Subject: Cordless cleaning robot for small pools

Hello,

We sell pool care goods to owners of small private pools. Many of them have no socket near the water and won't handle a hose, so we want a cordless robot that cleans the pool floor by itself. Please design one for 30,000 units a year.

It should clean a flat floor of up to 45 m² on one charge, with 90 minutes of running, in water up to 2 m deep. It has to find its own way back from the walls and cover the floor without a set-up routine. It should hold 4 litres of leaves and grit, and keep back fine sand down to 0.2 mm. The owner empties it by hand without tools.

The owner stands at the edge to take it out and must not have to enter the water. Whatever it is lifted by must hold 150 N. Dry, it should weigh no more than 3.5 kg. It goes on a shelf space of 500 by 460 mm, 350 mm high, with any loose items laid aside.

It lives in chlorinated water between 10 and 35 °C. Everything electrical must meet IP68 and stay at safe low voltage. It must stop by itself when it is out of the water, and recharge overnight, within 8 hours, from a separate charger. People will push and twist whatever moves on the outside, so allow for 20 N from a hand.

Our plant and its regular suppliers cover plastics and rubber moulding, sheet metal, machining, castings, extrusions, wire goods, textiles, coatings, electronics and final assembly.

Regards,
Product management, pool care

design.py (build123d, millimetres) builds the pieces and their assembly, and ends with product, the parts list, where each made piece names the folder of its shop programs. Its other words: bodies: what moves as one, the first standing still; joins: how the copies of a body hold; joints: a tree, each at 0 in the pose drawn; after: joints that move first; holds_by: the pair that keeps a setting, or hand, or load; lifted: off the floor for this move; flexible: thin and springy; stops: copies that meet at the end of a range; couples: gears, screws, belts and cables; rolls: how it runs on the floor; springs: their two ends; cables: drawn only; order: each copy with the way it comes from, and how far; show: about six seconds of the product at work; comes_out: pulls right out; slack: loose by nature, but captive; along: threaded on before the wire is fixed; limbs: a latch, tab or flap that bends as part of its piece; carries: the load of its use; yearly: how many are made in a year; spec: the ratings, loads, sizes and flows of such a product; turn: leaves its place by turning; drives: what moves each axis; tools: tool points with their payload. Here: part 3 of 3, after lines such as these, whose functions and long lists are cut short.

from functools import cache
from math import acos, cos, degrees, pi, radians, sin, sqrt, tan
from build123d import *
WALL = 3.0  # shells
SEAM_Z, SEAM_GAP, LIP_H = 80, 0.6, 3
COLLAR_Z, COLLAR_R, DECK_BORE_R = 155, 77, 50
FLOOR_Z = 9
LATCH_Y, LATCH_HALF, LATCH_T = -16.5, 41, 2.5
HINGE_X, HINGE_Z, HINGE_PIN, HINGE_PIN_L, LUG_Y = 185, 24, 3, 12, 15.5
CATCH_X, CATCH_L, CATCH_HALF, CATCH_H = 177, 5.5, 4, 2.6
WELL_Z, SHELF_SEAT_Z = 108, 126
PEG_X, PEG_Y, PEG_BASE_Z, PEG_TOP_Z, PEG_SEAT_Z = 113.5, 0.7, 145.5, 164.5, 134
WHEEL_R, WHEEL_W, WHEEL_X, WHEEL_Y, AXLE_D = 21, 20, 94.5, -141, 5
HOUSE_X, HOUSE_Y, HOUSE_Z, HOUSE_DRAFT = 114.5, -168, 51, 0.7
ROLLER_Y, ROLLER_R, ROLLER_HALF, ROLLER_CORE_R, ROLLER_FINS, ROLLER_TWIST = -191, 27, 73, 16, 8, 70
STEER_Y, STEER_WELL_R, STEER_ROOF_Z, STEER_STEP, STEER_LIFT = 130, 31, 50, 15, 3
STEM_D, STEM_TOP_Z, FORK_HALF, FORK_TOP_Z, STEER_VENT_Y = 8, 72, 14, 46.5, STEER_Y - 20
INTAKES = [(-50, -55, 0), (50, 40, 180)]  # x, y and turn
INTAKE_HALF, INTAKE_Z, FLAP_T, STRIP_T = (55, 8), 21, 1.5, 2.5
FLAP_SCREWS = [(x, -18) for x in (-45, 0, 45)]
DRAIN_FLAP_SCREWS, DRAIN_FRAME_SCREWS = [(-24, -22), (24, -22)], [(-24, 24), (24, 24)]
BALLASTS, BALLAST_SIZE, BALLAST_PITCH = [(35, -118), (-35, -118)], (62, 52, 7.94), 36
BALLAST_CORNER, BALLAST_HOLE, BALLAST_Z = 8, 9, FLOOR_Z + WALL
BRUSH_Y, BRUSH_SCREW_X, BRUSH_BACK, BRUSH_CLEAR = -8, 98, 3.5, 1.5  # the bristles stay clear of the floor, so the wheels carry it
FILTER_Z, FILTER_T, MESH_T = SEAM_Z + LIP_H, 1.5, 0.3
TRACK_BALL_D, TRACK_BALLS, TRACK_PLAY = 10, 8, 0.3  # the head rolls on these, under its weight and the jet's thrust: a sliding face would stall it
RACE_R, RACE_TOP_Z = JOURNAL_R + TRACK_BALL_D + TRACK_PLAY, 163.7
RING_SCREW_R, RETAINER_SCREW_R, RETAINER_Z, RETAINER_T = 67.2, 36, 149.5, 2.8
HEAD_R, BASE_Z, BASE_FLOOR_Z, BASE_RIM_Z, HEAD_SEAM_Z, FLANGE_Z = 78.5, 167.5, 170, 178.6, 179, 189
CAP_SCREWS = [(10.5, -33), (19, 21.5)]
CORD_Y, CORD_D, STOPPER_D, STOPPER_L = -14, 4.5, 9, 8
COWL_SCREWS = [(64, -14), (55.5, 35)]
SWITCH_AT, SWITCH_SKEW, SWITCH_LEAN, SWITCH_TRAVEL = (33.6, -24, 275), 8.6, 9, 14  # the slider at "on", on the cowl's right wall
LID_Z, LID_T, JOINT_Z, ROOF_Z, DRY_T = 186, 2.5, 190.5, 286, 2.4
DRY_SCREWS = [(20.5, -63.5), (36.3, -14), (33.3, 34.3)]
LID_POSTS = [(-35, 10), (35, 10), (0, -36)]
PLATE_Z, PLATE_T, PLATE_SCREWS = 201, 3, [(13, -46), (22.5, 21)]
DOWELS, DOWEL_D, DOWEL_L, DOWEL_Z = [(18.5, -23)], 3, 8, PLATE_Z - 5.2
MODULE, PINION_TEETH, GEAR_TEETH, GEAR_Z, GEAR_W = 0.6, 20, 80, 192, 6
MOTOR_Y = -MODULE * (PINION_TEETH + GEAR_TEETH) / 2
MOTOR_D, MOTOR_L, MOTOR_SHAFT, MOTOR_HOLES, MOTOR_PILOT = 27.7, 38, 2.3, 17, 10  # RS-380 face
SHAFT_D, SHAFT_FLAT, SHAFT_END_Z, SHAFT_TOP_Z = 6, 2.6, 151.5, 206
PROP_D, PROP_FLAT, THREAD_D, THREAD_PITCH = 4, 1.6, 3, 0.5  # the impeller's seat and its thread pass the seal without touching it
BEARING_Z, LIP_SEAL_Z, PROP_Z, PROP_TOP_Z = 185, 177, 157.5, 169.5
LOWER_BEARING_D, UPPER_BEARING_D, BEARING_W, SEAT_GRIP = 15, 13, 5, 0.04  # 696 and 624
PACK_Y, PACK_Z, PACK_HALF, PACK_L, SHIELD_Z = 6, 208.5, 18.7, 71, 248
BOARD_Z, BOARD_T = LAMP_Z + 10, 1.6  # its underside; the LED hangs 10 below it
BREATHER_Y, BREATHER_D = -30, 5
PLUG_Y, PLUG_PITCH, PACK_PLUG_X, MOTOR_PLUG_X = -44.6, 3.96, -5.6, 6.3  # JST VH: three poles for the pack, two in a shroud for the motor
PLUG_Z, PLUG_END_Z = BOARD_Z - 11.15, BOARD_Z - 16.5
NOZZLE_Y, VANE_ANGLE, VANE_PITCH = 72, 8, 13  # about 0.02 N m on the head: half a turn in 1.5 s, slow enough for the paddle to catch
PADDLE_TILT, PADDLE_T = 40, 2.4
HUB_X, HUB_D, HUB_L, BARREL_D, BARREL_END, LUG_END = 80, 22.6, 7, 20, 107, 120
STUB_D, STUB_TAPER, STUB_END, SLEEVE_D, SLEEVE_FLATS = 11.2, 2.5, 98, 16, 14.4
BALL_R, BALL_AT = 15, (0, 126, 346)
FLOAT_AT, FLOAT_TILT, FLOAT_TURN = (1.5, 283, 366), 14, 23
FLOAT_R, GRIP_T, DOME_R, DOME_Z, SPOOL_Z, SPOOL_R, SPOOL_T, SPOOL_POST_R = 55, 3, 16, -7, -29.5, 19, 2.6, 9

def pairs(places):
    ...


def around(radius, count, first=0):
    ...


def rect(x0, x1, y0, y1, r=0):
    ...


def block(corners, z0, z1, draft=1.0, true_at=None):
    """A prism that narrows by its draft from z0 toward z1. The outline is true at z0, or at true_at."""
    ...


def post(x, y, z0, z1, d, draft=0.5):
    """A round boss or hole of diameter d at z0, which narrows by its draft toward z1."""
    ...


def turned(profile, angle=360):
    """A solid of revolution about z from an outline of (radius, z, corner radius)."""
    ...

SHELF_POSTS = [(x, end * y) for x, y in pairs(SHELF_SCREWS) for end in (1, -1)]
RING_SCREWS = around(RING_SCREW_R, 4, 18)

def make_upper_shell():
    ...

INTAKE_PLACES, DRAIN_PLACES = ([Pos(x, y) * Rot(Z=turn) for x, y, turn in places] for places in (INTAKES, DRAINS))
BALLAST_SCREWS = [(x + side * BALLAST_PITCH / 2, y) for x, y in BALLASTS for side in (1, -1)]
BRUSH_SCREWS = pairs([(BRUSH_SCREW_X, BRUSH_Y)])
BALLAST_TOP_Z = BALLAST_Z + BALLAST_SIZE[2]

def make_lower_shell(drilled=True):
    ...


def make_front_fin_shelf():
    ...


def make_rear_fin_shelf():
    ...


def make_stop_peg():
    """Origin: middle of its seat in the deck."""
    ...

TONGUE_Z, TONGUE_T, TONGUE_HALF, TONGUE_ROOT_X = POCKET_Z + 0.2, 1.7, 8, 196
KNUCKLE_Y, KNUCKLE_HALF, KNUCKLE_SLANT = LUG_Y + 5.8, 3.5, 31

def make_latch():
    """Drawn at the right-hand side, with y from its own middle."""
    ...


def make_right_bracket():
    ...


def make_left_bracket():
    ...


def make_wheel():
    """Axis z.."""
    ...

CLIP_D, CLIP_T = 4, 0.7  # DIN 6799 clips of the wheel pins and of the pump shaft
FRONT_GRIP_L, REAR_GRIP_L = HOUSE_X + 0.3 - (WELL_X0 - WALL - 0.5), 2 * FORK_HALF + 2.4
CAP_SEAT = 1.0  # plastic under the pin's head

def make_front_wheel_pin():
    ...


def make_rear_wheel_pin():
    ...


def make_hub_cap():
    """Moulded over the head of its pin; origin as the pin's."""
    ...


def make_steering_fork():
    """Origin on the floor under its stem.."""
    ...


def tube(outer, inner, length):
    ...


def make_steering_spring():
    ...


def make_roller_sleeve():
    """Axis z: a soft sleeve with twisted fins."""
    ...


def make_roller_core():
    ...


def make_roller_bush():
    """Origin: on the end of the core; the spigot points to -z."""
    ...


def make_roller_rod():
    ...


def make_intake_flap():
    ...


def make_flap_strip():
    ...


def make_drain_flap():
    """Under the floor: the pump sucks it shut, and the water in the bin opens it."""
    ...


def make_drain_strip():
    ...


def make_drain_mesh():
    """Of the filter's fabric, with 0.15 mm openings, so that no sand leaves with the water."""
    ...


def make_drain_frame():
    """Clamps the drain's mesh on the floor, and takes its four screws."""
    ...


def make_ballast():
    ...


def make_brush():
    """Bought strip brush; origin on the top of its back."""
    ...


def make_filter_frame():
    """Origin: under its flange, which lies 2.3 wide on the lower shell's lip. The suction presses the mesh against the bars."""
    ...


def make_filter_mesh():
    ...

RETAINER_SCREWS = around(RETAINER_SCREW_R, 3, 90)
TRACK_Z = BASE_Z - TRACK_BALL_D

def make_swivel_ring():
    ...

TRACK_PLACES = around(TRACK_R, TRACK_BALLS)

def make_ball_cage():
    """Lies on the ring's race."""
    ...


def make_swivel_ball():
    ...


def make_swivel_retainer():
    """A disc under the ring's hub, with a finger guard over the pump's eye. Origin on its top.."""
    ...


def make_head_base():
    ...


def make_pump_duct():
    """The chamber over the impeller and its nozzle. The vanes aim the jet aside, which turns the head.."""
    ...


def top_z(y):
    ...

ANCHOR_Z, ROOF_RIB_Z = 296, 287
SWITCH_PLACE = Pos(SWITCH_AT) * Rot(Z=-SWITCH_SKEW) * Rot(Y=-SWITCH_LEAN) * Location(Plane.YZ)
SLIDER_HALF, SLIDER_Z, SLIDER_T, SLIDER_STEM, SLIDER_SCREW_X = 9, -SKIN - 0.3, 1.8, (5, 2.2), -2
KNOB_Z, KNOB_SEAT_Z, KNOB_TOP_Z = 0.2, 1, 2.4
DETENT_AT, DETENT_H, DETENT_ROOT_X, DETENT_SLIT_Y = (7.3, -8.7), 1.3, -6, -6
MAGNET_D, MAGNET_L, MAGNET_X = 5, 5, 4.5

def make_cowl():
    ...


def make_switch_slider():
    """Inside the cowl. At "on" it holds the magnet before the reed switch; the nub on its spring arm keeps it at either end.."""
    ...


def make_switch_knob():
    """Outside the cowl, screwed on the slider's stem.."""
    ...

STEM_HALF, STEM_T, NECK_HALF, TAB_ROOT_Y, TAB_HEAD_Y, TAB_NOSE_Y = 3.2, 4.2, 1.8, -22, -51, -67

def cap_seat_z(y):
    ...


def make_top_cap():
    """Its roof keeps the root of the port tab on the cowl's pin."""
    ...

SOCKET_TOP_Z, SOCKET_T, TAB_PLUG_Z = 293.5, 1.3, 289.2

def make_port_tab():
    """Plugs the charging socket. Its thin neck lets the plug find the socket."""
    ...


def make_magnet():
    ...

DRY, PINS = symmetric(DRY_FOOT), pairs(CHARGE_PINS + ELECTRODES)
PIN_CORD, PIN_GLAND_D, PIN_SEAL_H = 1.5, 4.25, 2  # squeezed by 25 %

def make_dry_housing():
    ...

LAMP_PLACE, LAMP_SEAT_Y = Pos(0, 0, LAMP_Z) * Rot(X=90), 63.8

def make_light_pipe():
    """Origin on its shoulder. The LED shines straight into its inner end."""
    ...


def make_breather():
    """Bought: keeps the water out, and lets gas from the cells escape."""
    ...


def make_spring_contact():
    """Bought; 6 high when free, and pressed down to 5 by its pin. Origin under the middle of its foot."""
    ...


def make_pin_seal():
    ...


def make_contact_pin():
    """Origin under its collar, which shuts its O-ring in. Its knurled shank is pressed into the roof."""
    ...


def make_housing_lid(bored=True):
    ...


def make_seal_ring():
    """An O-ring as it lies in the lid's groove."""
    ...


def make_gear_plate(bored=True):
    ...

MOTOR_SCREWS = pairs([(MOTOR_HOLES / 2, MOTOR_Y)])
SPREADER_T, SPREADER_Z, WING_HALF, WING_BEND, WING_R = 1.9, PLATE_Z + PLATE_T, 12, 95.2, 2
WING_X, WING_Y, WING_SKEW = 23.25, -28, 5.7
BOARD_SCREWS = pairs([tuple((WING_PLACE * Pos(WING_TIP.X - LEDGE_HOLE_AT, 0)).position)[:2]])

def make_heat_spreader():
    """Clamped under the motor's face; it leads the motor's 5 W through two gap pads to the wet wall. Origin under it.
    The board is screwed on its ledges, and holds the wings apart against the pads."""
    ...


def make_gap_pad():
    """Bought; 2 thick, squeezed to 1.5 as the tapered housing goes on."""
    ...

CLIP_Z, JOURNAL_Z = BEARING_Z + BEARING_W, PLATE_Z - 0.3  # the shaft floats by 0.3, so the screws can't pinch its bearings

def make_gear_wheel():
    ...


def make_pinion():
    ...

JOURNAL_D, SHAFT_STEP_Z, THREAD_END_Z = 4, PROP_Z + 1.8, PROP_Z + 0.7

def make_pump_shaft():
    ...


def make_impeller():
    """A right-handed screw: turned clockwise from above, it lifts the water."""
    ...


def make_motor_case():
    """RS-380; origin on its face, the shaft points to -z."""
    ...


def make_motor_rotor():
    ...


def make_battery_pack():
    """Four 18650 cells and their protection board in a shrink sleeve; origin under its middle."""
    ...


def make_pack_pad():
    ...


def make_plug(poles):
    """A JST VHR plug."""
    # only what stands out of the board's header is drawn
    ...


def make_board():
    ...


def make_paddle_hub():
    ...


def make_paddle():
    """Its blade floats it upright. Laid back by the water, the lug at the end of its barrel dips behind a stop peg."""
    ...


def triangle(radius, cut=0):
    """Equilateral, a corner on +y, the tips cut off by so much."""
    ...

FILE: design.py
def make_float():
    """The grip and the upper half of its air ball; origin on top of the grip."""
    with BuildPart() as top:
        add(block(triangle(FLOAT_R, 8), -GRIP_T, 0, 10))
        add(block(triangle(34), -4, 1, 0), mode=Mode.SUBTRACT)
        add([block(rect(-7, 7, -19, -12.5), -GRIP_T, -0.3, 0).rotate(Axis.Z, 120 * k) for k in range(3)])
        add(block(rect(-60, 60, -0.5, 0.5), -0.3, 1, 0).rotate(Axis.Z, FLOAT_SEAM), mode=Mode.SUBTRACT)
        add(dome(DOME_R, 1).moved(Pos(0, 0, DOME_Z)) & block(rect(-20, 20, -20, 20), -GRIP_T, 20, 0))
        add(dome(DOME_R - 2, 1).moved(Pos(0, 0, DOME_Z)), mode=Mode.SUBTRACT)
        add(post(0, 0, -GRIP_T, -1.8, 2 * FLOAT_LIP_R, 0), mode=Mode.SUBTRACT)
    return top.part


FLOAT_LIP_R = 14.2
FLOAT_SEAM = 30  # the seam runs from a corner to the middle of the far side
SPOOL_POSTS = around(SPOOL_POST_R, 4, FLOAT_SEAM + 45)


def dome(radius, way):
    """Half a ball on the origin, up or down."""
    arc = Edge.make_three_point_arc((radius, 0), (radius * sqrt(0.5), way * radius * sqrt(0.5)), (0, way * radius))
    return Solid.revolve(Plane.XZ * Face(Wire([arc, Edge.make_line((0, way * radius), (0, 0)), Edge.make_line((0, 0), (radius, 0))])), 360, Axis.Z)


def make_float_bowl():
    """The lower half of the air ball, with the posts round which spare cord is wound."""
    with BuildPart() as bowl:
        add(turned([(0, -17, 0), (14.6, -17, 8), (15.4, -GRIP_T, 0), (FLOAT_LIP_R - 0.05, -GRIP_T, 0), (FLOAT_LIP_R - 0.1, -1.8, 0), (13.1, -1.8, 0), (12.7, -15, 6), (0, -15, 0)]))
        add([post(x, y, -15.5, SPOOL_Z, 6, 1) - turned([(0, -15, 0), (12.7, -15, 6), (13.1, -1.8, 0), (0, -1.8, 0)]) for x, y in SPOOL_POSTS])
        add([post(x, y, SPOOL_Z, -18, 2.8) for x, y in SPOOL_POSTS], mode=Mode.SUBTRACT)
    return bowl.part


def make_spool_disc():
    with BuildPart() as disc:
        with BuildSketch(Plane.XY.offset(SPOOL_Z)):
            Circle(SPOOL_R)
            Circle(CORD_D / 2 + 0.3, mode=Mode.SUBTRACT)
            with PolarLocations(SPOOL_R - 3, 2, FLOAT_SEAM):
                SlotOverall(14, 3.4, mode=Mode.SUBTRACT)  # the cord jams in these
        extrude(amount=-SPOOL_T)
        add([post(x, y, SPOOL_Z, SPOOL_Z + 3, 2.7, 0) for x, y in SPOOL_POSTS])
        add(post(0, 0, SPOOL_Z, SPOOL_Z + 3, STOPPER_D + 2.6, 1) - post(0, 0, SPOOL_Z, SPOOL_Z + 3, STOPPER_D + 0.3, 0))  # cup of the cord's stopper
    return disc.part


def make_ball_half():
    """Two alike make the ball: each has a lip on half of its rim and a rebate on the other."""
    with BuildPart() as half:
        add(dome(BALL_R, 1))
        add(dome(BALL_R - 2.2, 1) - post(0, 0, BALL_R, -1, CORD_D + 4.8, 1), mode=Mode.SUBTRACT)
        add(post(0, 0, BALL_R, -1, CORD_D + 1.2, 0.7), mode=Mode.SUBTRACT)
        add(turned(rect(BALL_R - 2.15, BALL_R - 1.25, -1, 0.2), 170).rotate(Axis.Z, 5))
        add(turned(rect(BALL_R - 3, BALL_R - 1.15, -1, 1.1), 180).rotate(Axis.Z, 180), mode=Mode.SUBTRACT)
    return half.part


# ================================================================ standard parts
def pan_screw(d, length, head_d, head_h, point):
    with BuildPart() as screw:
        with BuildSketch(Plane.XZ):
            Polygon((0, -length), (d * (0.1 if point > 1 else 0.38), -length), (d / 2, point - length), (d / 2, 0), (head_d / 2, 0), (head_d / 2, 0.55 * head_h), (0.33 * head_d, head_h), (0, head_h), align=None)
        revolve(axis=Axis.Z)
        with BuildSketch(Plane.XY.offset(head_h)):
            Rectangle(0.55 * head_d, 0.13 * head_d)
            Rectangle(0.13 * head_d, 0.55 * head_d)
        extrude(amount=-0.5 * head_h, mode=Mode.SUBTRACT)
    return screw.part


def make_tapping_screw(d, length):
    return pan_screw(d, length, round(1.9 * d, 1), 0.83 * d, 0.8 * d)


def make_lock_nut():
    with BuildPart() as nut:
        with BuildSketch():
            RegularPolygon(2.75, 6, major_radius=False)
        extrude(amount=2.4)
        add(post(0, 0, 2.4, 4, 5.2, 14))
        add(post(0, 0, 0, 4, THREAD_D, 0), mode=Mode.SUBTRACT)
    return nut.part


def make_dowel():
    with BuildPart() as dowel:
        Cylinder(DOWEL_D / 2, DOWEL_L, align=(Align.CENTER, Align.CENTER, Align.MIN))
        chamfer(dowel.edges().filter_by(GeomType.CIRCLE), 0.3)
    return dowel.part


def make_e_clip(groove, outer, thickness):
    mouth = 0.42 * groove
    with BuildPart() as clip:
        with BuildSketch():
            Circle(outer / 2)
            Circle(groove / 2, mode=Mode.SUBTRACT)
            Polygon((0, -mouth), (1, -mouth), (outer / 2, -1.5 * mouth), (outer / 2, 1.5 * mouth), (1, mouth), (0, mouth), align=None, mode=Mode.SUBTRACT)
        extrude(amount=thickness)
    return clip.part


def make_grooved_pin():
    """ISO 8746; origin under its head."""
    # its three raised grooves are not drawn
    with BuildPart() as pin:
        add(turned([(0, -HINGE_PIN_L, 0), (HINGE_PIN / 2 - 0.3, -HINGE_PIN_L, 0), (HINGE_PIN / 2, 1 - HINGE_PIN_L, 0), (HINGE_PIN / 2, 0, 0), (2.7, 0, 0), (2.4, 1.7, 1.4), (0, 1.9, 0)]))
    return pin.part


def make_lip_seal():
    with BuildPart() as seal:
        with BuildSketch(Plane.XZ):
            Polygon((8, 0), (8, 6), (3, 6), (3, 5.4), (3.7, 4.6), (3.7, 2.4), (2.95, 1.6), (2.95, 1), (4.5, 0.4), (4.5, 4.6), (6.6, 4.6), (6.6, 0), align=None)
        revolve(axis=Axis.Z)
    return seal.part


# ================================================================ places
UP, DOWN = Rot(), Rot(X=180)  # a screw's head up, or down
TO_RIGHT, TO_LEFT = Rot(Y=90), Rot(Y=-90)
PADDLE_PLACE = Location(Plane((0, 0, BASE_Z), x_dir=(0, 1, 0), z_dir=(-1, 0, 0))) * Rot(Z=PADDLE_TILT)
LATCH_PLACES = [Pos(0, LATCH_Y), Pos(0, LATCH_Y) * Rot(Z=180)]
AXLE_PLACES = [Pos(0, WHEEL_Y, WHEEL_R) * side for side in (TO_RIGHT, TO_LEFT)]
REAR_AXLE_PLACE = Pos(0, STEER_Y, WHEEL_R) * TO_RIGHT
ROLLER_PLACE = Pos(0, ROLLER_Y, ROLLER_R) * TO_RIGHT
MOTOR_PLACE = Pos(0, MOTOR_Y, SPREADER_Z + SPREADER_T)
PAD_PLACES = [Pos(side * WING_X, WING_Y, SPREADER_Z) * Rot(Z=90 - side * (90 + WING_SKEW)) * Rot(Y=90 - WING_BEND) * Pos(0, 0, 4) for side in (1, -1)]
FLOAT_PLACE = Pos(FLOAT_AT) * Rot(X=FLOAT_TILT) * Rot(Z=FLOAT_TURN)
BALL_PLACE = Pos(BALL_AT) * Rot(X=-48)
PIN_X = HOUSE_X + 0.3 + CAP_SEAT
FLAP_SQUEEZE = 0.2
STRIP_Z, DRAIN_STRIP_Z = INTAKE_Z + FLAP_T - FLAP_SQUEEZE, FLOOR_Z - FLAP_T + FLAP_SQUEEZE

if __name__ == "__main__":
    short_screw, long_screw, big_screw = make_tapping_screw(2.9, 9.5), make_tapping_screw(2.9, 13), make_tapping_screw(3.9, 13)
    small_screw, ballast_screw, motor_screw = make_tapping_screw(2.2, 6.5), make_tapping_screw(3.9, 9.5), pan_screw(2.5, 8, 5, 2.1, 0.3)
    latch, peg, wheel, front_pin, hub_cap, clip, latch_pin = make_latch(), make_stop_peg(), make_wheel(), make_front_wheel_pin(), make_hub_cap(), make_e_clip(CLIP_D, 9, CLIP_T), make_grooved_pin()
    flap, strip, ballast, bush, contact_pin, ball_half = make_intake_flap(), make_flap_strip(), make_ballast(), make_roller_bush(), make_contact_pin(), make_ball_half()
    drain_flap, drain_strip, drain_mesh, drain_frame, ballast_washer = make_drain_flap(), make_drain_strip(), make_drain_mesh(), make_drain_frame(), tube(12, 4.3, 1)
    spring_contact, pin_seal, dowel, gap_pad, swivel_ball = make_spring_contact(), make_pin_seal(), make_dowel(), make_gap_pad(), make_swivel_ball()
    assembly = Compound(children=[
        make_lower_shell(),  # Lower shell-1
        make_upper_shell(),  # Upper shell-1
        make_front_fin_shelf(),  # Front fin shelf-1
        Rot(Z=180) * make_rear_fin_shelf(),  # Rear fin shelf-1
        *[Pos(x, y, SHELF_SEAT_Z - 2.5) * DOWN * long_screw for x, y in SHELF_POSTS],  # Shelf screw
        *[Rot(Z=a) * Pos(PEG_X, PEG_Y, PEG_SEAT_Z) * peg for a in (0, 180)],  # Stop peg
        *[Rot(Z=a) * Pos(PEG_X, PEG_Y, PEG_SEAT_Z - 2.5) * DOWN * short_screw for a in (0, 180)],  # Peg screw
        *[place * latch for place in LATCH_PLACES],  # Latch
        *[place * Pos(HINGE_X, end * (KNUCKLE_Y + KNUCKLE_HALF), HINGE_Z) * Rot(X=-90 * end) * latch_pin for place in LATCH_PLACES for end in (1, -1)],  # Latch pin
        Pos(0, 0, FILTER_Z) * make_filter_frame(),  # Filter frame-1
        Pos(0, 0, FILTER_Z) * make_filter_mesh(),  # Filter mesh-1
        *[place * Pos(0, 0, INTAKE_Z) * flap for place in INTAKE_PLACES],  # Intake flap
        *[place * Pos(0, 0, STRIP_Z) * strip for place in INTAKE_PLACES],  # Flap strip
        *[place * Pos(x, y, STRIP_Z + STRIP_T) * short_screw for place in INTAKE_PLACES for x, y in FLAP_SCREWS],  # Flap screw

        *[Pos(x, y, BALLAST_Z) * ballast for x, y in BALLASTS],  # Ballast
        *[Pos(x, y, BALLAST_TOP_Z) * ballast_washer for x, y in BALLAST_SCREWS],  # Ballast washer
        *[Pos(x, y, BALLAST_TOP_Z + 1) * ballast_screw for x, y in BALLAST_SCREWS],  # Ballast screw
        *[place * Pos(0, 0, FLOOR_Z + WALL) * drain_mesh for place in DRAIN_PLACES],  # Drain mesh
        *[place * Pos(0, 0, FLOOR_Z + WALL + MESH_T) * drain_frame for place in DRAIN_PLACES],  # Drain frame
        *[place * Pos(0, 0, FLOOR_Z - FLAP_T) * drain_flap for place in DRAIN_PLACES],  # Drain flap
        *[place * Pos(0, 0, DRAIN_STRIP_Z) * Rot(Y=180) * drain_strip for place in DRAIN_PLACES],  # Drain strip
        *[place * Pos(x, y, DRAIN_STRIP_Z - STRIP_T) * DOWN * long_screw for place in DRAIN_PLACES for x, y in DRAIN_FLAP_SCREWS],  # Drain screw
        *[place * Pos(x, y, FLOOR_Z) * DOWN * short_screw for place in DRAIN_PLACES for x, y in DRAIN_FRAME_SCREWS],  # Frame screw
        Pos(0, BRUSH_Y, FLOOR_Z) * make_brush(),  # Brush-1
        *[Pos(x, y, FLOOR_Z - BRUSH_BACK) * DOWN * short_screw for x, y in BRUSH_SCREWS],  # Brush screw
        *[place * Pos(0, 0, WHEEL_X) * wheel for place in AXLE_PLACES],  # Wheel
        REAR_AXLE_PLACE * wheel,  # Wheel-3
        *[place * Pos(0, 0, PIN_X) * front_pin for place in AXLE_PLACES],  # Front wheel pin
        *[place * Pos(0, 0, PIN_X) * hub_cap for place in AXLE_PLACES],  # Hub cap
        *[place * Pos(0, 0, PIN_X - CAP_SEAT - FRONT_GRIP_L - CLIP_T - 0.02) * Rot(Z=a) * clip for place, a in zip(AXLE_PLACES, (0, 180))],  # Pin clip
        REAR_AXLE_PLACE * Pos(0, 0, REAR_GRIP_L / 2) * make_rear_wheel_pin(),  # Rear wheel pin-1
        REAR_AXLE_PLACE * Pos(0, 0, -REAR_GRIP_L / 2 - CLIP_T - 0.02) * Rot(Z=180) * clip,  # Pin clip-3
        Pos(0, STEER_Y) * make_steering_fork(),  # Steering fork-1
        Pos(0, STEER_Y, STEER_ROOF_Z + WALL) * make_steering_spring(),  # Steering spring-1
        Pos(0, STEER_Y, STEM_TOP_Z) * tube(16, 4.3, 1.2),  # Steering washer-1
        Pos(0, STEER_Y, STEM_TOP_Z + 1.2) * big_screw,  # Steering screw-1
        make_right_bracket(),  # Right bracket-1
        make_left_bracket(),  # Left bracket-1
        ROLLER_PLACE * make_roller_rod(),  # Roller rod-1
        ROLLER_PLACE * make_roller_core(),  # Roller core-1
        ROLLER_PLACE * Rot(Z=34) * make_roller_sleeve(),  # Roller sleeve-1
        *[ROLLER_PLACE * end * Pos(0, 0, ROLLER_HALF) * bush for end in (UP, DOWN)],  # Roller bush
        make_swivel_ring(),  # Swivel ring-1
        *[Pos(x, y, COLLAR_Z - WALL) * DOWN * short_screw for x, y in RING_SCREWS],  # Ring screw
        Pos(0, 0, RACE_TOP_Z) * make_ball_cage(),  # Ball cage-1
        *[Pos(x, y, TRACK_Z + TRACK_BALL_D / 2) * swivel_ball for x, y in TRACK_PLACES],  # Swivel ball
        Pos(0, 0, RETAINER_Z) * make_swivel_retainer(),  # Swivel retainer-1
        *[Pos(x, y, RETAINER_Z - RETAINER_T) * DOWN * long_screw for x, y in RETAINER_SCREWS],  # Retainer screw
        make_head_base(),  # Head base-1
        make_pump_duct(),  # Pump duct-1
        make_housing_lid(),  # Housing lid-1
        *[Pos(x, y, BASE_Z) * DOWN * long_screw for x, y in LID_POSTS],  # Base screw
        Pos(0, 0, LIP_SEAL_Z) * make_lip_seal(),  # Shaft seal-1
        Pos(0, 0, BEARING_Z) * tube(LOWER_BEARING_D, 9.4, BEARING_W),  # Lower bearing outer ring-1
        Pos(0, 0, BEARING_Z) * tube(9.2, SHAFT_D, BEARING_W),  # Lower bearing inner ring-1
        Pos(0, 0, PLATE_Z) * tube(UPPER_BEARING_D, 7.1, BEARING_W),  # Upper bearing outer ring-1
        Pos(0, 0, PLATE_Z) * tube(6.9, JOURNAL_D, BEARING_W),  # Upper bearing inner ring-1
        make_pump_shaft(),  # Pump shaft-1
        Pos(0, 0, CLIP_Z + 0.02) * clip,  # Shaft clip-1
        make_gear_wheel(),  # Gear wheel-1
        make_impeller(),  # Impeller-1
        Pos(0, 0, PROP_TOP_Z) * tube(9, 4.3, 0.8),  # Shoulder washer-1
        Pos(0, 0, PROP_Z - 0.5) * tube(7, 3.2, 0.5),  # Impeller washer-1
        Pos(0, 0, PROP_Z - 0.5) * DOWN * make_lock_nut(),  # Impeller nut-1
        *[Pos(x, y, DOWEL_Z) * dowel for x, y in pairs(DOWELS)],  # Dowel
        make_gear_plate(),  # Gear plate-1
        *[Pos(x, y, PLATE_Z + PLATE_T) * short_screw for x, y in pairs(PLATE_SCREWS)],  # Plate screw
        Pos(0, 0, SPREADER_Z) * make_heat_spreader(),  # Heat spreader-1
        *[place * gap_pad for place in PAD_PLACES],  # Gap pad
        MOTOR_PLACE * make_motor_case(),  # Motor case-1
        MOTOR_PLACE * make_motor_rotor(),  # Motor rotor-1
        *[Pos(x, y, PLATE_Z) * DOWN * motor_screw for x, y in MOTOR_SCREWS],  # Motor screw
        Pos(0, MOTOR_Y, GEAR_Z - 0.5) * Rot(Z=180 / PINION_TEETH) * make_pinion(),  # Pinion-1
        Pos(0, PACK_Y, PACK_Z) * make_battery_pack(),  # Battery pack-1
        Pos(0, PACK_Y, PACK_Z + PACK_L - 0.95) * make_pack_pad(),  # Pack pad-1
        Pos(0, 0, LID_Z + LID_T + 1) * make_seal_ring(),  # Housing O-ring-1
        make_dry_housing(),  # Dry housing-1
        *[Pos(x, y, LID_Z) * DOWN * long_screw for x, y in pairs(DRY_SCREWS)],  # Housing screw
        *[Pos(x, y, ROOF_Z) * contact_pin for x, y in PINS],  # Contact pin
        *[Pos(x, y, ROOF_Z - PIN_SEAL_H + PIN_CORD / 2) * pin_seal for x, y in PINS],  # Pin O-ring
        Pos(0, BREATHER_Y, ROOF_Z) * make_breather(),  # Breather-1
        LAMP_PLACE * Pos(0, 0, LAMP_SEAT_Y) * make_light_pipe(),  # Light pipe-1
        Pos(0, 0, BOARD_Z) * make_board(),  # Control board-1
        *[Pos(x, y, BOARD_Z + BOARD_T) * spring_contact for x, y in PINS],  # Spring contact
        *[Pos(x, y, BOARD_Z + BOARD_T) * small_screw for x, y in BOARD_SCREWS],  # Board screw
        Pos(PACK_PLUG_X, PLUG_Y, PLUG_Z) * make_plug(3),  # Pack plug-1
        Pos(MOTOR_PLUG_X, PLUG_Y, PLUG_Z) * make_plug(2),  # Motor plug-1
        make_cowl(),  # Cowl-1
        *[Pos(x, y, BASE_Z) * DOWN * long_screw for x, y in pairs(COWL_SCREWS)],  # Cowl screw
        make_port_tab(),  # Port tab-1
        SWITCH_PLACE * make_switch_slider(),  # Switch slider-1
        SWITCH_PLACE * Pos(MAGNET_X, 0, SLIDER_Z - SLIDER_T - MAGNET_L) * make_magnet(),  # Switch magnet-1
        SWITCH_PLACE * make_switch_knob(),  # Switch knob-1
        SWITCH_PLACE * Pos(SLIDER_SCREW_X, 0, KNOB_TOP_Z) * small_screw,  # Knob screw-1
        make_top_cap(),  # Top cap-1
        *[Pos(x, y, cap_seat_z(y)) * short_screw for x, y in pairs(CAP_SCREWS)],  # Cap screw
        *[place * tube(STOPPER_D, CORD_D, STOPPER_L) for place in (Pos(0, CORD_Y, ANCHOR_Z - STOPPER_L), FLOAT_PLACE * Pos(0, 0, SPOOL_Z))],  # Cord stopper
        PADDLE_PLACE * make_paddle_hub(),  # Paddle hub-1
        PADDLE_PLACE * Pos(0, 0, STUB_END) * tube(12, 4.3, 1),  # Paddle washer-1
        PADDLE_PLACE * Pos(0, 0, STUB_END + 1) * make_tapping_screw(3.9, 22),  # Paddle screw-1
        PADDLE_PLACE * make_paddle(),  # Paddle-1
        *[BALL_PLACE * half * ball_half for half in (UP, DOWN)],  # Ball half
        FLOAT_PLACE * make_float(),  # Float-1
        FLOAT_PLACE * make_float_bowl(),  # Float bowl-1
        FLOAT_PLACE * make_spool_disc(),  # Spool disc-1
    ])


# ================================================================ product
DARK, GREY, STAINLESS = "#3b3a39 plastic", "#8f9db1 plastic", "stainless steel"
X, Y, Z = [1, 0, 0], [0, 1, 0], [0, 0, 1]
LEFT, FRONT, BELOW = [-1, 0, 0], [0, -1, 0], [0, 0, -1]
RATIO = GEAR_TEETH / PINION_TEETH
ARM_RANGE, LATCH_RANGE, TONGUE_LIFT, DETENT_LIFT = [-2.5, 5], [0, 93], 8, 6
OPEN = {"right latch": 45, "left latch": 45}


def made(name, material, finish, **more):
    return {name: {"folder": name.lower().replace(" ", "_"), "material": material, "finish": finish, **more}}


def copies(name, count, first=1):
    return [f"{name}-{k}" for k in range(first, first + count)]


def put(names, way=Z, travel=30):
    return {"put": [names] if isinstance(names, str) else names, "from": way, "travel": travel}


def group(name, first, *steps):
    return {"group": name, "steps": [{"put": [first]}, *steps]}


def hinge(name, on, moves, at, axis, **more):
    return {"name": name, "type": "hinge", "on": on, "moves": moves, "at": list(at), "axis": axis, **more}


def lead(colour, x, *way, d=1.8):
    """From its plug under the board. The leads are short, and stay within the wings of the heat spreader."""
    points = [((x, PLUG_Y, PLUG_Z), BELOW), ((x, PLUG_Y, PLUG_END_Z), BELOW), *way]
    return {"d": d, "finish": f"{colour} plastic", "through": [["head", [round(v, 2) for v in at], toward] for at, toward in points]}


def pack_lead(colour, pole, d):
    x = PACK_PLUG_X + pole * PLUG_PITCH
    return lead(colour, x, ((x, PLUG_Y + 5.5, PLUG_END_Z - 5.5), Y), ((x, -32.5, 256), [0, 0.4, 1]), ((2 * pole - 7.5, -23, 263), Y), ((2 * pole - 7.5, PACK_Y - PACK_HALF + 0.5, 260), Y), d=d)


def on(place, point):
    return [round(v, 1) for v in (place * Pos(point)).position]


def heading(place):
    return [round(v, 4) for v in place.z_axis.direction]


def back_along(place):
    return heading(place * DOWN)


TAG_Z = SPREADER_Z + SPREADER_T + MOTOR_L + 3.5
MOTOR = {"bought": "RS-380 brushed DC motor 7.4 V 16 W, 10800 rpm", "finish": "zinc steel", "material": "steel"}

product = {
    "name": "Cordless pool floor cleaner with swivelling jet head",
    "yearly": 30000,
    "pieces": {
        **made("Lower shell", "ABS", DARK), **made("Upper shell", "ABS", DARK), **made("Front fin shelf", "ABS", DARK), **made("Rear fin shelf", "ABS", DARK),
        **made("Stop peg", "acetal (POM)", GREY), **made("Latch", "acetal (POM)", GREY),
        **made("Filter frame", "PP-GF30", GREY), **made("Filter mesh", "fabric", "white fabric"),
        **made("Intake flap", "rubber EPDM", "black rubber"), **made("Flap strip", "ABS", DARK), **made("Ballast", "mild steel S235", "black paint"),
        **made("Drain flap", "rubber EPDM", "black rubber"), **made("Drain strip", "ABS", DARK), **made("Drain mesh", "fabric", "white fabric"), **made("Drain frame", "ABS", DARK),
        **made("Wheel", "acetal (POM)", DARK), **made("Front wheel pin", "stainless steel 316", STAINLESS), **made("Rear wheel pin", "stainless steel 316", STAINLESS),
        **made("Hub cap", "ABS", DARK), **made("Steering fork", "acetal (POM)", GREY), **made("Steering spring", "stainless steel 304", STAINLESS),
        **made("Right bracket", "ABS", GREY), **made("Left bracket", "ABS", GREY), **made("Roller rod", "stainless steel 316", STAINLESS),
        **made("Roller core", "PP", DARK), **made("Roller sleeve", "TPE", GREY), **made("Roller bush", "PP", DARK),
        **made("Swivel ring", "acetal (POM)", GREY), **made("Ball cage", "acetal (POM)", "white plastic"), **made("Swivel retainer", "PP-GF30", GREY),
        **made("Head base", "ABS", DARK), **made("Pump duct", "ABS", DARK), **made("Housing lid", "ABS", "light grey plastic"), **made("Dry housing", "ABS", "light grey plastic"),
        **made("Pump shaft", "stainless steel 316", STAINLESS, threads=[{"male": True, "d": THREAD_D, "pitch": THREAD_PITCH, "from": [0, 0, SHAFT_END_Z], "to": [0, 0, THREAD_END_Z]}]),
        **made("Gear wheel", "acetal (POM)", "white plastic"), **made("Impeller", "PP-GF30", "black plastic"), **made("Gear plate", "PA6-GF30", "black plastic"),
        **made("Heat spreader", "aluminium 1050-H14", "aluminium"),
        **made("Pack pad", "foam", "black foam"), **made("Contact pin", "stainless steel 316", "gold"), **made("Light pipe", "PC", "clear"), **made("Control board", "FR4", "green"),
        **made("Cowl", "ABS", DARK), **made("Port tab", "TPE", GREY), **made("Top cap", "ABS", GREY), **made("Switch slider", "acetal (POM)", GREY), **made("Switch knob", "ABS", GREY),
        **made("Paddle hub", "acetal (POM)", GREY), **made("Paddle", "PP", GREY),
        **made("Ball half", "PP", GREY), **made("Float", "PP", GREY), **made("Float bowl", "PP", GREY), **made("Spool disc", "PP", GREY),
        **{f"{name} screw": {"bought": "TAPPING 2.9x9.5", "finish": STAINLESS, "material": "stainless steel 316"} for name in ("Peg", "Flap", "Frame", "Brush", "Ring", "Plate", "Cap")},
        **{f"{name} screw": {"bought": "TAPPING 2.9x13", "finish": STAINLESS, "material": "stainless steel 316"} for name in ("Shelf", "Drain", "Retainer", "Base", "Housing", "Cowl")},
        **{f"{name} screw": {"bought": f"TAPPING {size}", "finish": STAINLESS, "material": "stainless steel 316"}
           for name, size in (("Ballast", "3.9x9.5"), ("Steering", "3.9x13"), ("Paddle", "3.9x22"), ("Board", "2.2x6.5"), ("Knob", "2.2x6.5"))},
        "Motor screw": {"bought": "ISO7045 M2.5x8"},  # with a nylon locking patch
        "Latch pin": {"bought": "round-head grooved pin ISO 8746 3 x 12, A4", "finish": STAINLESS, "material": "stainless steel 316", "grams": 0.9},
        "Pin clip": {"bought": "DIN6799 4", "finish": STAINLESS, "material": "stainless steel 316"},
        "Shaft clip": {"bought": "DIN6799 4"},
        "Dowel": {"bought": "ISO2338 3x8"},
        "Shoulder washer": {"bought": "ISO7089 M4", "finish": STAINLESS, "material": "stainless steel 316"},
        "Impeller washer": {"bought": "ISO7089 M3", "finish": STAINLESS, "material": "stainless steel 316"},
        "Impeller nut": {"bought": "ISO10511 M3", "finish": STAINLESS, "material": "stainless steel 316"},
        "Steering washer": {"bought": "penny washer 4.3 x 16 x 1.2, A4", "finish": STAINLESS, "material": "stainless steel 316", "grams": 1.8},
        "Paddle washer": {"bought": "penny washer 4.3 x 12 x 1, A4", "finish": STAINLESS, "material": "stainless steel 316", "grams": 0.8},
        "Ballast washer": {"bought": "nylon penny washer 4.3 x 12 x 1", "finish": "white plastic", "material": "PA6", "grams": 0.1},  # keeps the screw off the coat
        **{f"Lower bearing {ring} ring": {"bought": "BEARING 696"} for ring in ("inner", "outer")},
        **{f"Upper bearing {ring} ring": {"bought": "BEARING 624"} for ring in ("inner", "outer")},
        "Shaft seal": {"bought": "double-lip shaft seal 6 x 16 x 6, NBR, greased", "finish": "black rubber", "material": "rubber NBR", "grams": 1.5},
        "Housing O-ring": {"bought": "O-ring 88 x 2.5, EPDM 50 Shore", "finish": "black rubber", "material": "rubber EPDM", "grams": 1.6},
        "Pin O-ring": {"bought": "ORING 2x1.5", "finish": "black rubber", "material": "rubber EPDM"},
        "Breather": {"bought": "self-adhesive vent patch 12.7 x 0.3, a membrane on a polyester backing, IP68 to 0.6 bar", "finish": "white plastic", "material": "PET", "grams": 0.03},
        "Motor case": {**MOTOR, "grams": 52, "threads": [{"male": False, "d": 2.5, "pitch": 0.45, "from": [x, 0, 0], "to": [x, 0, 4]} for x, _ in MOTOR_SCREWS]},
        "Motor rotor": {**MOTOR, "grams": 28},
        "Pinion": {"bought": "motor pinion, brass, module 0.6, 20 teeth, press bore for a 2.3 shaft", "finish": "brass", "material": "brass", "grams": 6.4},
        "Battery pack": {"bought": "lithium-ion battery pack 7.4 V 5000 mAh, four 18650 cells 2S2P, with protection board and thermistor", "finish": "blue plastic", "material": "PVC", "grams": 190},
        "Pack plug": {"bought": "JST VHR-3N plug with crimp contacts, 10 A", "finish": "white plastic", "material": "PA6", "grams": 1.2},
        "Motor plug": {"bought": "JST VHR-2N plug with crimp contacts, 10 A", "finish": "white plastic", "material": "PA6", "grams": 0.8},
        "Spring contact": {"bought": "surface-mount spring contact 4.6 x 2 x 6, gold plated, 3 A", "finish": "gold", "material": "phosphor bronze", "grams": 0.04, "flexible": True},
        "Gap pad": {"bought": "thermal gap pad 60 x 24 x 2, soft silicone, 2 W/mK, self-adhesive", "finish": "light grey rubber", "material": "silicone", "grams": 7},
        "Swivel ball": {"bought": "acetal ball 10 mm", "finish": "white plastic", "material": "acetal (POM)", "grams": 0.7},
        "Switch magnet": {"bought": "disc magnet 5 x 5, neodymium N42, magnetised along its axis, epoxy coated", "finish": "black paint", "material": "steel", "grams": 0.7},
        "Brush": {"bought": "strip brush 206 x 9, nylon bristles in a PP back", "finish": "black plastic", "material": "PP", "grams": 8},
        "Cord stopper": {"bought": "crimp stop sleeve for 4.5 mm cord", "finish": STAINLESS, "material": "stainless steel 316", "grams": 3},
    },
    "bodies": {
        "body": ["Lower shell-1"],
        "filter": ["Filter frame-1", "Filter mesh-1"],
        "top": ["Upper shell-1", "Front fin shelf-1", "Rear fin shelf-1", "Swivel ring-1", "Ball cage-1", *copies("Swivel ball", TRACK_BALLS), *copies("Shelf screw", 8),
                *copies("Stop peg", 2), *copies("Peg screw", 2), *copies("Ring screw", 4)],
        "head": ["Head base-1", "Pump duct-1", "Housing lid-1", "Shaft seal-1", "Lower bearing outer ring-1", "Upper bearing outer ring-1", "Gear plate-1", "Motor case-1",
                 "Battery pack-1", "Pack pad-1", "Housing O-ring-1", "Dry housing-1", "Light pipe-1", "Control board-1", "Cowl-1", "Port tab-1", "Breather-1", "Top cap-1",
                 "Cord stopper-1", "Swivel retainer-1", "Paddle washer-1", "Paddle screw-1", *copies("Retainer screw", 3), *copies("Base screw", 3), *copies("Plate screw", 4),
                 *copies("Motor screw", 2), *copies("Housing screw", 6), *copies("Contact pin", 4), *copies("Pin O-ring", 4), *copies("Board screw", 2), *copies("Spring contact", 4),
                 "Pack plug-1", "Motor plug-1", "Heat spreader-1", *copies("Dowel", 2), *copies("Gap pad", 2), *copies("Cowl screw", 4), *copies("Cap screw", 4)],
        "switch": ["Switch slider-1", "Switch magnet-1", "Switch knob-1", "Knob screw-1"],
        "impeller": ["Pump shaft-1", "Shaft clip-1", "Gear wheel-1", "Impeller-1", "Shoulder washer-1", "Impeller washer-1", "Impeller nut-1",
                     "Lower bearing inner ring-1", "Upper bearing inner ring-1"],
        "rotor": ["Motor rotor-1", "Pinion-1"],
        "paddle": ["Paddle hub-1", "Paddle-1"],
        "right latch": ["Latch-1", *copies("Latch pin", 2)],
        "left latch": ["Latch-2", *copies("Latch pin", 2, 3)],
        "right wheel": ["Wheel-1"],
        "left wheel": ["Wheel-2"],
        "fork": ["Steering fork-1", "Steering washer-1", "Steering screw-1", "Rear wheel pin-1", "Pin clip-3"],
        "steering wheel": ["Wheel-3"],
        "roller arm": ["Right bracket-1", "Left bracket-1", "Roller rod-1"],
        "roller": ["Roller core-1", "Roller sleeve-1", *copies("Roller bush", 2)],
        "ball": copies("Ball half", 2),
        "float": ["Float-1", "Float bowl-1", "Spool disc-1", "Cord stopper-2"],
    },
    "joins": [
        ["Filter frame-1", "Filter mesh-1", "overmould"],
        *[[f"Hub cap-{k}", f"Front wheel pin-{k}", "overmould"] for k in (1, 2)],
        *[[f"Latch pin-{k}", f"Latch-{(k + 1) // 2}", "press"] for k in (1, 2, 3, 4)],  # their grooves bite
        ["Roller sleeve-1", "Roller core-1", "overmould"],
        *[[name, "Roller core-1", "weld"] for name in copies("Roller bush", 2)],  # spun on; the bead that melts is not drawn
        ["Shaft seal-1", "Housing lid-1", "press"],
        ["Lower bearing outer ring-1", "Housing lid-1", "press"],
        ["Upper bearing outer ring-1", "Gear plate-1", "press"],
        # the inner rings are a light push fit on the ground shaft, located by its clip and shoulder; balls, cages and shields are not drawn
        ["Lower bearing inner ring-1", "Pump shaft-1", "press"],
        ["Upper bearing inner ring-1", "Pump shaft-1", "press"],
        ["Pinion-1", "Motor rotor-1", "press"],
        *[[name, "Housing lid-1", "press"] for name in copies("Dowel", 2)],
        *[[name, "Dry housing-1", "press"] for name in copies("Contact pin", 4)],
        *[[name, "Control board-1", "solder"] for name in copies("Spring contact", 4)],
        ["Breather-1", "Dry housing-1", "glue"],  # self-adhesive
        ["Light pipe-1", "Dry housing-1", "glue"],
        ["Pack pad-1", "Battery pack-1", "glue"],
        *[[name, "Heat spreader-1", "glue"] for name in copies("Gap pad", 2)],  # self-adhesive
        ["Switch magnet-1", "Switch slider-1", "press"],
        ["Paddle-1", "Paddle hub-1", "snap"],
        # ultrasonic welds; the ridges that melt are not drawn
        ["Ball half-1", "Ball half-2", "weld"],
        ["Float-1", "Float bowl-1", "weld"],
        ["Spool disc-1", "Float bowl-1", "weld"],
    ],
    "joints": [
        # top and filter are lifted off by hand, and guided only over the height of their lips
        {"name": "top", "type": "slide", "on": "body", "moves": "top", "at": [0, 0, SEAM_Z], "axis": Z, "range": [0, 60], "comes_out": True, "after": OPEN, "holds_by": "hand"},
        {"name": "filter", "type": "slide", "on": "body", "moves": "filter", "at": [0, 0, SEAM_Z], "axis": Z, "range": [0, 30], "comes_out": True, "after": {**OPEN, "top": 60},
         "holds_by": "hand"},
        hinge("swivel", "top", "head", (0, 0, BASE_Z), Z, after={"paddle": -PADDLE_TILT}, holds_by="load"),
        hinge("impeller", "head", "impeller", (0, 0, BEARING_Z), BELOW),
        hinge("motor", "head", "rotor", (0, MOTOR_Y, PLATE_Z), BELOW),
        hinge("paddle", "head", "paddle", (-HUB_X - HUB_L, 0, BASE_Z), LEFT, range=[-PADDLE_TILT, 0], holds_by="load"),
        {"name": "switch", "type": "slide", "on": "head", "moves": "switch", "at": list(SWITCH_AT), "axis": heading(SWITCH_PLACE * TO_RIGHT), "range": [0, SWITCH_TRAVEL],
         "after": {"switch detent": DETENT_LIFT}, "holds_by": ["Switch slider-1", "Cowl-1"]},
        hinge("right wheel", "body", "right wheel", (WHEEL_X, WHEEL_Y, WHEEL_R), X),
        hinge("left wheel", "body", "left wheel", (-WHEEL_X, WHEEL_Y, WHEEL_R), X),
        {"name": "steering", "type": "turn-slide", "on": "body", "moves": "fork", "at": [0, STEER_Y, STEER_ROOF_Z + 8], "axis": Z,
         "range": {"slide": [-STEER_LIFT, 0], "turn": [-STEER_STEP, STEER_STEP]}, "after": {"steering.slide": -STEER_LIFT}, "lifted": True, "holds_by": ["Steering fork-1", "Lower shell-1"]},
        hinge("steering wheel", "fork", "steering wheel", (0, STEER_Y, WHEEL_R), X),
        hinge("roller arm", "body", "roller arm", (0, WHEEL_Y, WHEEL_R), X, range=ARM_RANGE, lifted=True, holds_by="load"),
        hinge("roller", "roller arm", "roller", (0, ROLLER_Y, ROLLER_R), X),
        hinge("right latch", "body", "right latch", (HINGE_X, LATCH_Y, HINGE_Z), Y, range=LATCH_RANGE, after={"right tongue": TONGUE_LIFT}, holds_by=["Latch-1", "Upper shell-1"]),
        hinge("left latch", "body", "left latch", (-HINGE_X, LATCH_Y, HINGE_Z), FRONT, range=LATCH_RANGE, after={"left tongue": TONGUE_LIFT}, holds_by=["Latch-2", "Upper shell-1"]),
        {"name": "ball", "type": "ball", "on": "head", "moves": "ball", "at": list(BALL_AT), "axis": heading(BALL_PLACE), "slack": True},
        {"name": "float", "type": "ball", "on": "head", "moves": "float", "at": on(FLOAT_PLACE, (0, 0, SPOOL_Z + 4)), "axis": heading(FLOAT_PLACE), "slack": True},
    ],
    "limbs": [
        *[{"name": f"{side} tongue", "of": f"Latch-{k}", "box": [[CATCH_X - 4, -TONGUE_HALF - 1, TONGUE_Z - 1], [TONGUE_ROOT_X, TONGUE_HALF + 1, TONGUE_Z + TONGUE_T + 0.3]],
           "at": [way * TONGUE_ROOT_X, LATCH_Y, TONGUE_Z + 1], "axis": [0, way, 0], "range": [0, TONGUE_LIFT]} for k, side, way in ((1, "right", 1), (2, "left", -1))],
        {"name": "switch detent", "of": "Switch slider-1", "box": [[DETENT_ROOT_X + 0.5, -12, SLIDER_Z - SLIDER_T - 1], [SLIDER_HALF + 1, DETENT_SLIT_Y - 0.5, 0]],
         "at": on(SWITCH_PLACE, (DETENT_ROOT_X + 0.5, DETENT_AT[1], SLIDER_Z - SLIDER_T / 2)), "axis": heading(SWITCH_PLACE * Rot(X=-90)), "range": [0, DETENT_LIFT]},
        *[{"name": f"flap {k}", "of": f"Intake flap-{k}", "box": [[-60, -10, -1], [60, 14, FLAP_T + 1]], "at": on(place, (0, -10, INTAKE_Z + FLAP_T / 2)),
           "axis": [way, 0, 0], "range": [0, 50]} for k, place, way in zip((1, 2), INTAKE_PLACES, (1, -1))],
        *[{"name": f"drain {k}", "of": f"Drain flap-{k}", "box": [[-43, -15, -1], [43, 21, FLAP_T + 1]], "at": on(place, (0, -15, FLOOR_Z - FLAP_T / 2)),
           "axis": [-way, 0, 0], "range": [0, 40], "lifted": True} for k, place, way in zip((1, 2), DRAIN_PLACES, (1, -1))],
        {"name": "port tab", "of": "Port tab-1", "box": [[-14, TAB_NOSE_Y - 2, TAB_PLUG_Z - 1], [14, TAB_ROOT_Y - 9, 306]],
         "at": [0, TAB_ROOT_Y - 9, top_z(TAB_ROOT_Y - 9) + STEM_T / 2], "axis": LEFT, "range": [0, 60]},
    ],
    "stops": [*[{"joint": "paddle", "at": at, "between": ["Paddle hub-1", "Head base-1"]} for at in (-PADDLE_TILT, 0)],
              *[{"joint": "switch", "at": at, "between": ["Switch slider-1", "Cowl-1"]} for at in (0, SWITCH_TRAVEL)]],
    "couples": [{"follows": "motor", "drive": "impeller", "ratio": -RATIO, "between": ["Pinion-1", "Gear wheel-1"]}],
    "springs": [{"copy": "Steering spring-1", "from": ["body", [0, STEER_Y, STEER_ROOF_Z + WALL]], "to": ["fork", [0, STEER_Y, STEM_TOP_Z]]}],
    # 10 mN m at 10800 rpm (50 mN m stalled), through 4 : 1 at 90 %
    "drives": [{"joint": "impeller", "by": ["Motor case-1", "Motor rotor-1"], "rated": 0.036, "peak": 0.18, "speed": 16200}],
    "tools": [{"on": "Lower shell-1", "at": [0, 0, FLOOR_Z + WALL], "payload_kg": 4}],  # the bin, with 4 L of wet debris
    "rolls": {"along": FRONT, "wheels": [["right wheel", "Wheel-1"], ["left wheel", "Wheel-2"], ["steering wheel", "Wheel-3"], ["roller", "Roller sleeve-1"]]},
    # The first cable is the float's rope and carries no current. Its free length is drawn stiff and turns with the head
    # Rails: VBAT 7.4 V 2.2 A (9.5 A stalled) from the pack on J1, through the 5 A fuse F1; +5V 3 mA from U2, fed by the reed switch SW1 or by the charger.
    # Motor: J2, switched by Q1 over the shunt R9, which the amplifier U3 reads for U1 (0.4 V an ampere), with freewheel diode D1; the first two leads. The other three are the pack's: minus, thermistor (an input of U1), plus.
    # The charging pins (J3, 8.4 V 1 A) and the water electrodes (J4, an input of U1) press on spring contacts of the board.
    # Charge: through D2 and Q2, which U1 turns on between 0 and 45 deg C, and shows on the lamp. Without the charger R12 and R13 hold the pin at 0 V.
    # Stop: the slider at "off" opens SW1, and nothing draws current. At "on" U1 waits for water; out of it, on a jam, on charge or with a hot or flat pack it turns Q1 off.
    # No wire crosses the swivel.
    "cables": [
        {"d": CORD_D, "finish": "black fabric", "through": [
            ["head", [0, CORD_Y, ANCHOR_Z - STOPPER_L - 1], Z], ["head", [0, CORD_Y, 306], Z], ["head", [0, 18, 324], [0, 1, 0.3]], ["head", [0, 81, 331], Y],
            ["ball", on(BALL_PLACE, (0, 0, -BALL_R)), heading(BALL_PLACE)], ["ball", on(BALL_PLACE, (0, 0, BALL_R)), heading(BALL_PLACE)],
            ["head", [0, 168, 357], [0, 1, -0.25]], ["head", [0, 241, 330], [0, 1, -0.42]], ["head", [0, 282, 315], Y],
            ["float", on(FLOAT_PLACE, (0, 0, SPOOL_Z - SPOOL_T)), heading(FLOAT_PLACE)], ["float", on(FLOAT_PLACE, (0, 0, SPOOL_Z + STOPPER_L)), heading(FLOAT_PLACE)],
            ["head", on(FLOAT_PLACE, (0, 0, SPOOL_Z + 12)), heading(FLOAT_PLACE)]]},
        lead("red", MOTOR_PLUG_X - PLUG_PITCH / 2, ((-3, -47.5, 240), LEFT), ((-13, -39.5, 241), [-0.3, 1, 0.3]), ((-11, MOTOR_Y - 1, TAG_Z), [0.4, 1, 0.6])),
        lead("black", MOTOR_PLUG_X + PLUG_PITCH / 2, ((6.5, -47.5, 238), BELOW), ((10.5, -43, 232), [0.6, 0.8, 0]), ((14, -38, 238), Z), ((11, MOTOR_Y - 1, TAG_Z), [-0.4, 1, 0.6])),
        pack_lead("black", -1, 1.8), pack_lead("white", 0, 1.3), pack_lead("red", 1, 1.8),
    ],
    # Roller sleeve, hub caps and filter frame are moulded over their inserts, not put on. The rope is threaded through cowl, cap, ball and spool disc
    # before its stoppers are crimped. The leads are plugged in from the open front, before the housing goes on.
    # The lower bearing is pressed onto the bare shaft by its inner ring, up to the clip, and then into the lid by its outer ring.
    "order": [
        group("gear plate", "Gear plate-1", put(["Upper bearing outer ring-1", "Upper bearing inner ring-1"], BELOW), put("Heat spreader-1", Z, 80),
              {"put": ["Motor case-1", "Motor rotor-1"], "path": [[0, 0, 15], [0, -50, 0]]},
              put(copies("Motor screw", 2), BELOW), put("Pinion-1", BELOW), put("Gap pad-1", X, 10), put("Gap pad-2", LEFT, 10)),
        group("board", "Control board-1", put(copies("Spring contact", 4))),
        group("dry housing", "Dry housing-1", put(copies("Pin O-ring", 4)), put(copies("Contact pin", 4)), put("Breather-1"), put("Light pipe-1", FRONT)),
        group("shaft", "Pump shaft-1", put("Shaft clip-1", LEFT, 12), put(["Lower bearing outer ring-1", "Lower bearing inner ring-1"], BELOW, 45)),
        group("pump", "Housing lid-1", put("Shaft seal-1", BELOW), put(copies("Dowel", 2)), put("@shaft", Z, 60),
              put("Gear wheel-1"), put("@gear plate"), put(copies("Plate screw", 4), Z, 80), put("Battery pack-1", Z, 70), put("Pack pad-1"),
              put("@board"), put(copies("Board screw", 2)), {"put": ["Pack plug-1", "Motor plug-1"], "path": [[0, 0, -8], [0, -40, 0]]},
              put("Housing O-ring-1", Z, 110), put("@dry housing", Z, 110), put(copies("Housing screw", 6), BELOW, 45),
              put("Shoulder washer-1", BELOW), put("Impeller-1", BELOW), put("Impeller washer-1", BELOW), put("Impeller nut-1", BELOW)),
        group("slider", "Switch slider-1", put("Switch magnet-1", back_along(SWITCH_PLACE))),

        group("cowl", "Cowl-1", put("Cord stopper-1", BELOW, 120), {"put": ["@slider"], "path": [[6 * v for v in back_along(SWITCH_PLACE)], [0, 0, -120]]},
              put("Switch knob-1", heading(SWITCH_PLACE)), put("Knob screw-1", heading(SWITCH_PLACE))),
        group("head", "Head base-1", put("Pump duct-1"), put("@pump", Z, 50), put(copies("Base screw", 3), BELOW, 40), put("@cowl", Z, 130), put(copies("Cowl screw", 4), BELOW, 40),
              put("Port tab-1"), put("Top cap-1"), put(copies("Cap screw", 4)),
              put("Paddle hub-1", LEFT), put("Paddle washer-1", LEFT), put("Paddle screw-1", LEFT), put("Paddle-1", LEFT, 40)),
        group("top", "Upper shell-1", put(["Front fin shelf-1", "Rear fin shelf-1"], Z, 50), put(copies("Shelf screw", 8), BELOW, 60), put(copies("Stop peg", 2)),
              put(copies("Peg screw", 2), BELOW, 70), put("Swivel ring-1"), put(copies("Ring screw", 4), BELOW, 90), put("Ball cage-1"), put(copies("Swivel ball", TRACK_BALLS)),
              put("@head", Z, 60),
              put("Swivel retainer-1", BELOW, 80), put(copies("Retainer screw", 3), BELOW, 90)),
        group("roller", "Roller core-1", put("Roller sleeve-1", X, 160), put("Roller bush-1", X), put("Roller bush-2", LEFT)),
        group("roller arm", "Right bracket-1", put("Roller rod-1", LEFT), put("@roller", LEFT, 170), put("Left bracket-1", LEFT)),
        group("fork", "Steering fork-1", put("Wheel-3", BELOW, 40), put("Rear wheel pin-1", X, 40), put("Pin clip-3", BELOW, 15)),
        group("right pin", "Front wheel pin-1", put("Hub cap-1", X)),
        group("left pin", "Front wheel pin-2", put("Hub cap-2", LEFT)),
        group("filter", "Filter mesh-1", put("Filter frame-1")),
        {"put": ["Lower shell-1"]},
        put(copies("Intake flap", 2), Z, 80), put(copies("Flap strip", 2), Z, 80), put(copies("Flap screw", 6), Z, 80),
        put(copies("Drain mesh", 2), Z, 80), put(copies("Drain frame", 2), Z, 80), put(copies("Frame screw", 4), BELOW),
        put(copies("Drain flap", 2), BELOW), put(copies("Drain strip", 2), BELOW), put(copies("Drain screw", 4), BELOW),
        put(copies("Ballast", 2), Z, 80), put(copies("Ballast washer", 4), Z, 80), put(copies("Ballast screw", 4), Z, 80), put("Brush-1", BELOW), put(copies("Brush screw", 2), BELOW),
        put("@roller arm", BELOW, 60), put(copies("Wheel", 2), BELOW, 50), put("@right pin", X, 60), put("@left pin", LEFT, 60), put(copies("Pin clip", 2), Z, 70),
        put("@fork", BELOW, 80), put("Steering spring-1", Z, 40), put("Steering washer-1"), put("Steering screw-1"),
        put("@filter"), put("@top", Z, 60),
        put("Latch-1", X, 40), put("Latch-2", LEFT, 40), put(["Latch pin-1", "Latch pin-4"], Y, 15), put(["Latch pin-2", "Latch pin-3"], FRONT, 15),
        group("ball", "Ball half-1", put("Ball half-2", back_along(BALL_PLACE))), put("@ball"),
        group("float", "Float bowl-1", put("Float-1", heading(FLOAT_PLACE)), put("Cord stopper-2", back_along(FLOAT_PLACE)), put("Spool disc-1", back_along(FLOAT_PLACE))), put("@float"),
    ],
    "show": [
        {"move": {"roll": 250, "impeller": 1440}, "seconds": 1.8, "steady": True},
        {"move": {"paddle": -PADDLE_TILT, "impeller": 2160}, "seconds": 0.8},
        {"move": {"swivel": 180, "impeller": 3240}, "seconds": 1.6},
        {"move": {"paddle": 0, "impeller": 3600}, "seconds": 0.6},
        {"move": {"roll": 0, "impeller": 5040}, "seconds": 1.8, "steady": True},
    ],
    "carries": [{"on": ["Lower shell-1"], "newtons": 120}],  # the 12 L in the shells as it leaves the water, until the drains have run
    "spec": {"grams": 3300, "volts": 7.4, "watts": 18, "ip": 68, "run_hours": 1.5,
             "loads": [{"on": "Cord stopper-1", "newtons": 150, "way": Z}],  # hauled out by its rope, full of water
             "flows": [{"of": "water", "bar": 0.03, "in": [INTAKES[0][0], INTAKES[0][1], FLOOR_Z + 3], "out": [6.5, NOZZLE_Y - 2, 177], "open": {"flap 1": 50, "flap 2": 50}, "bore": 6}]},
}
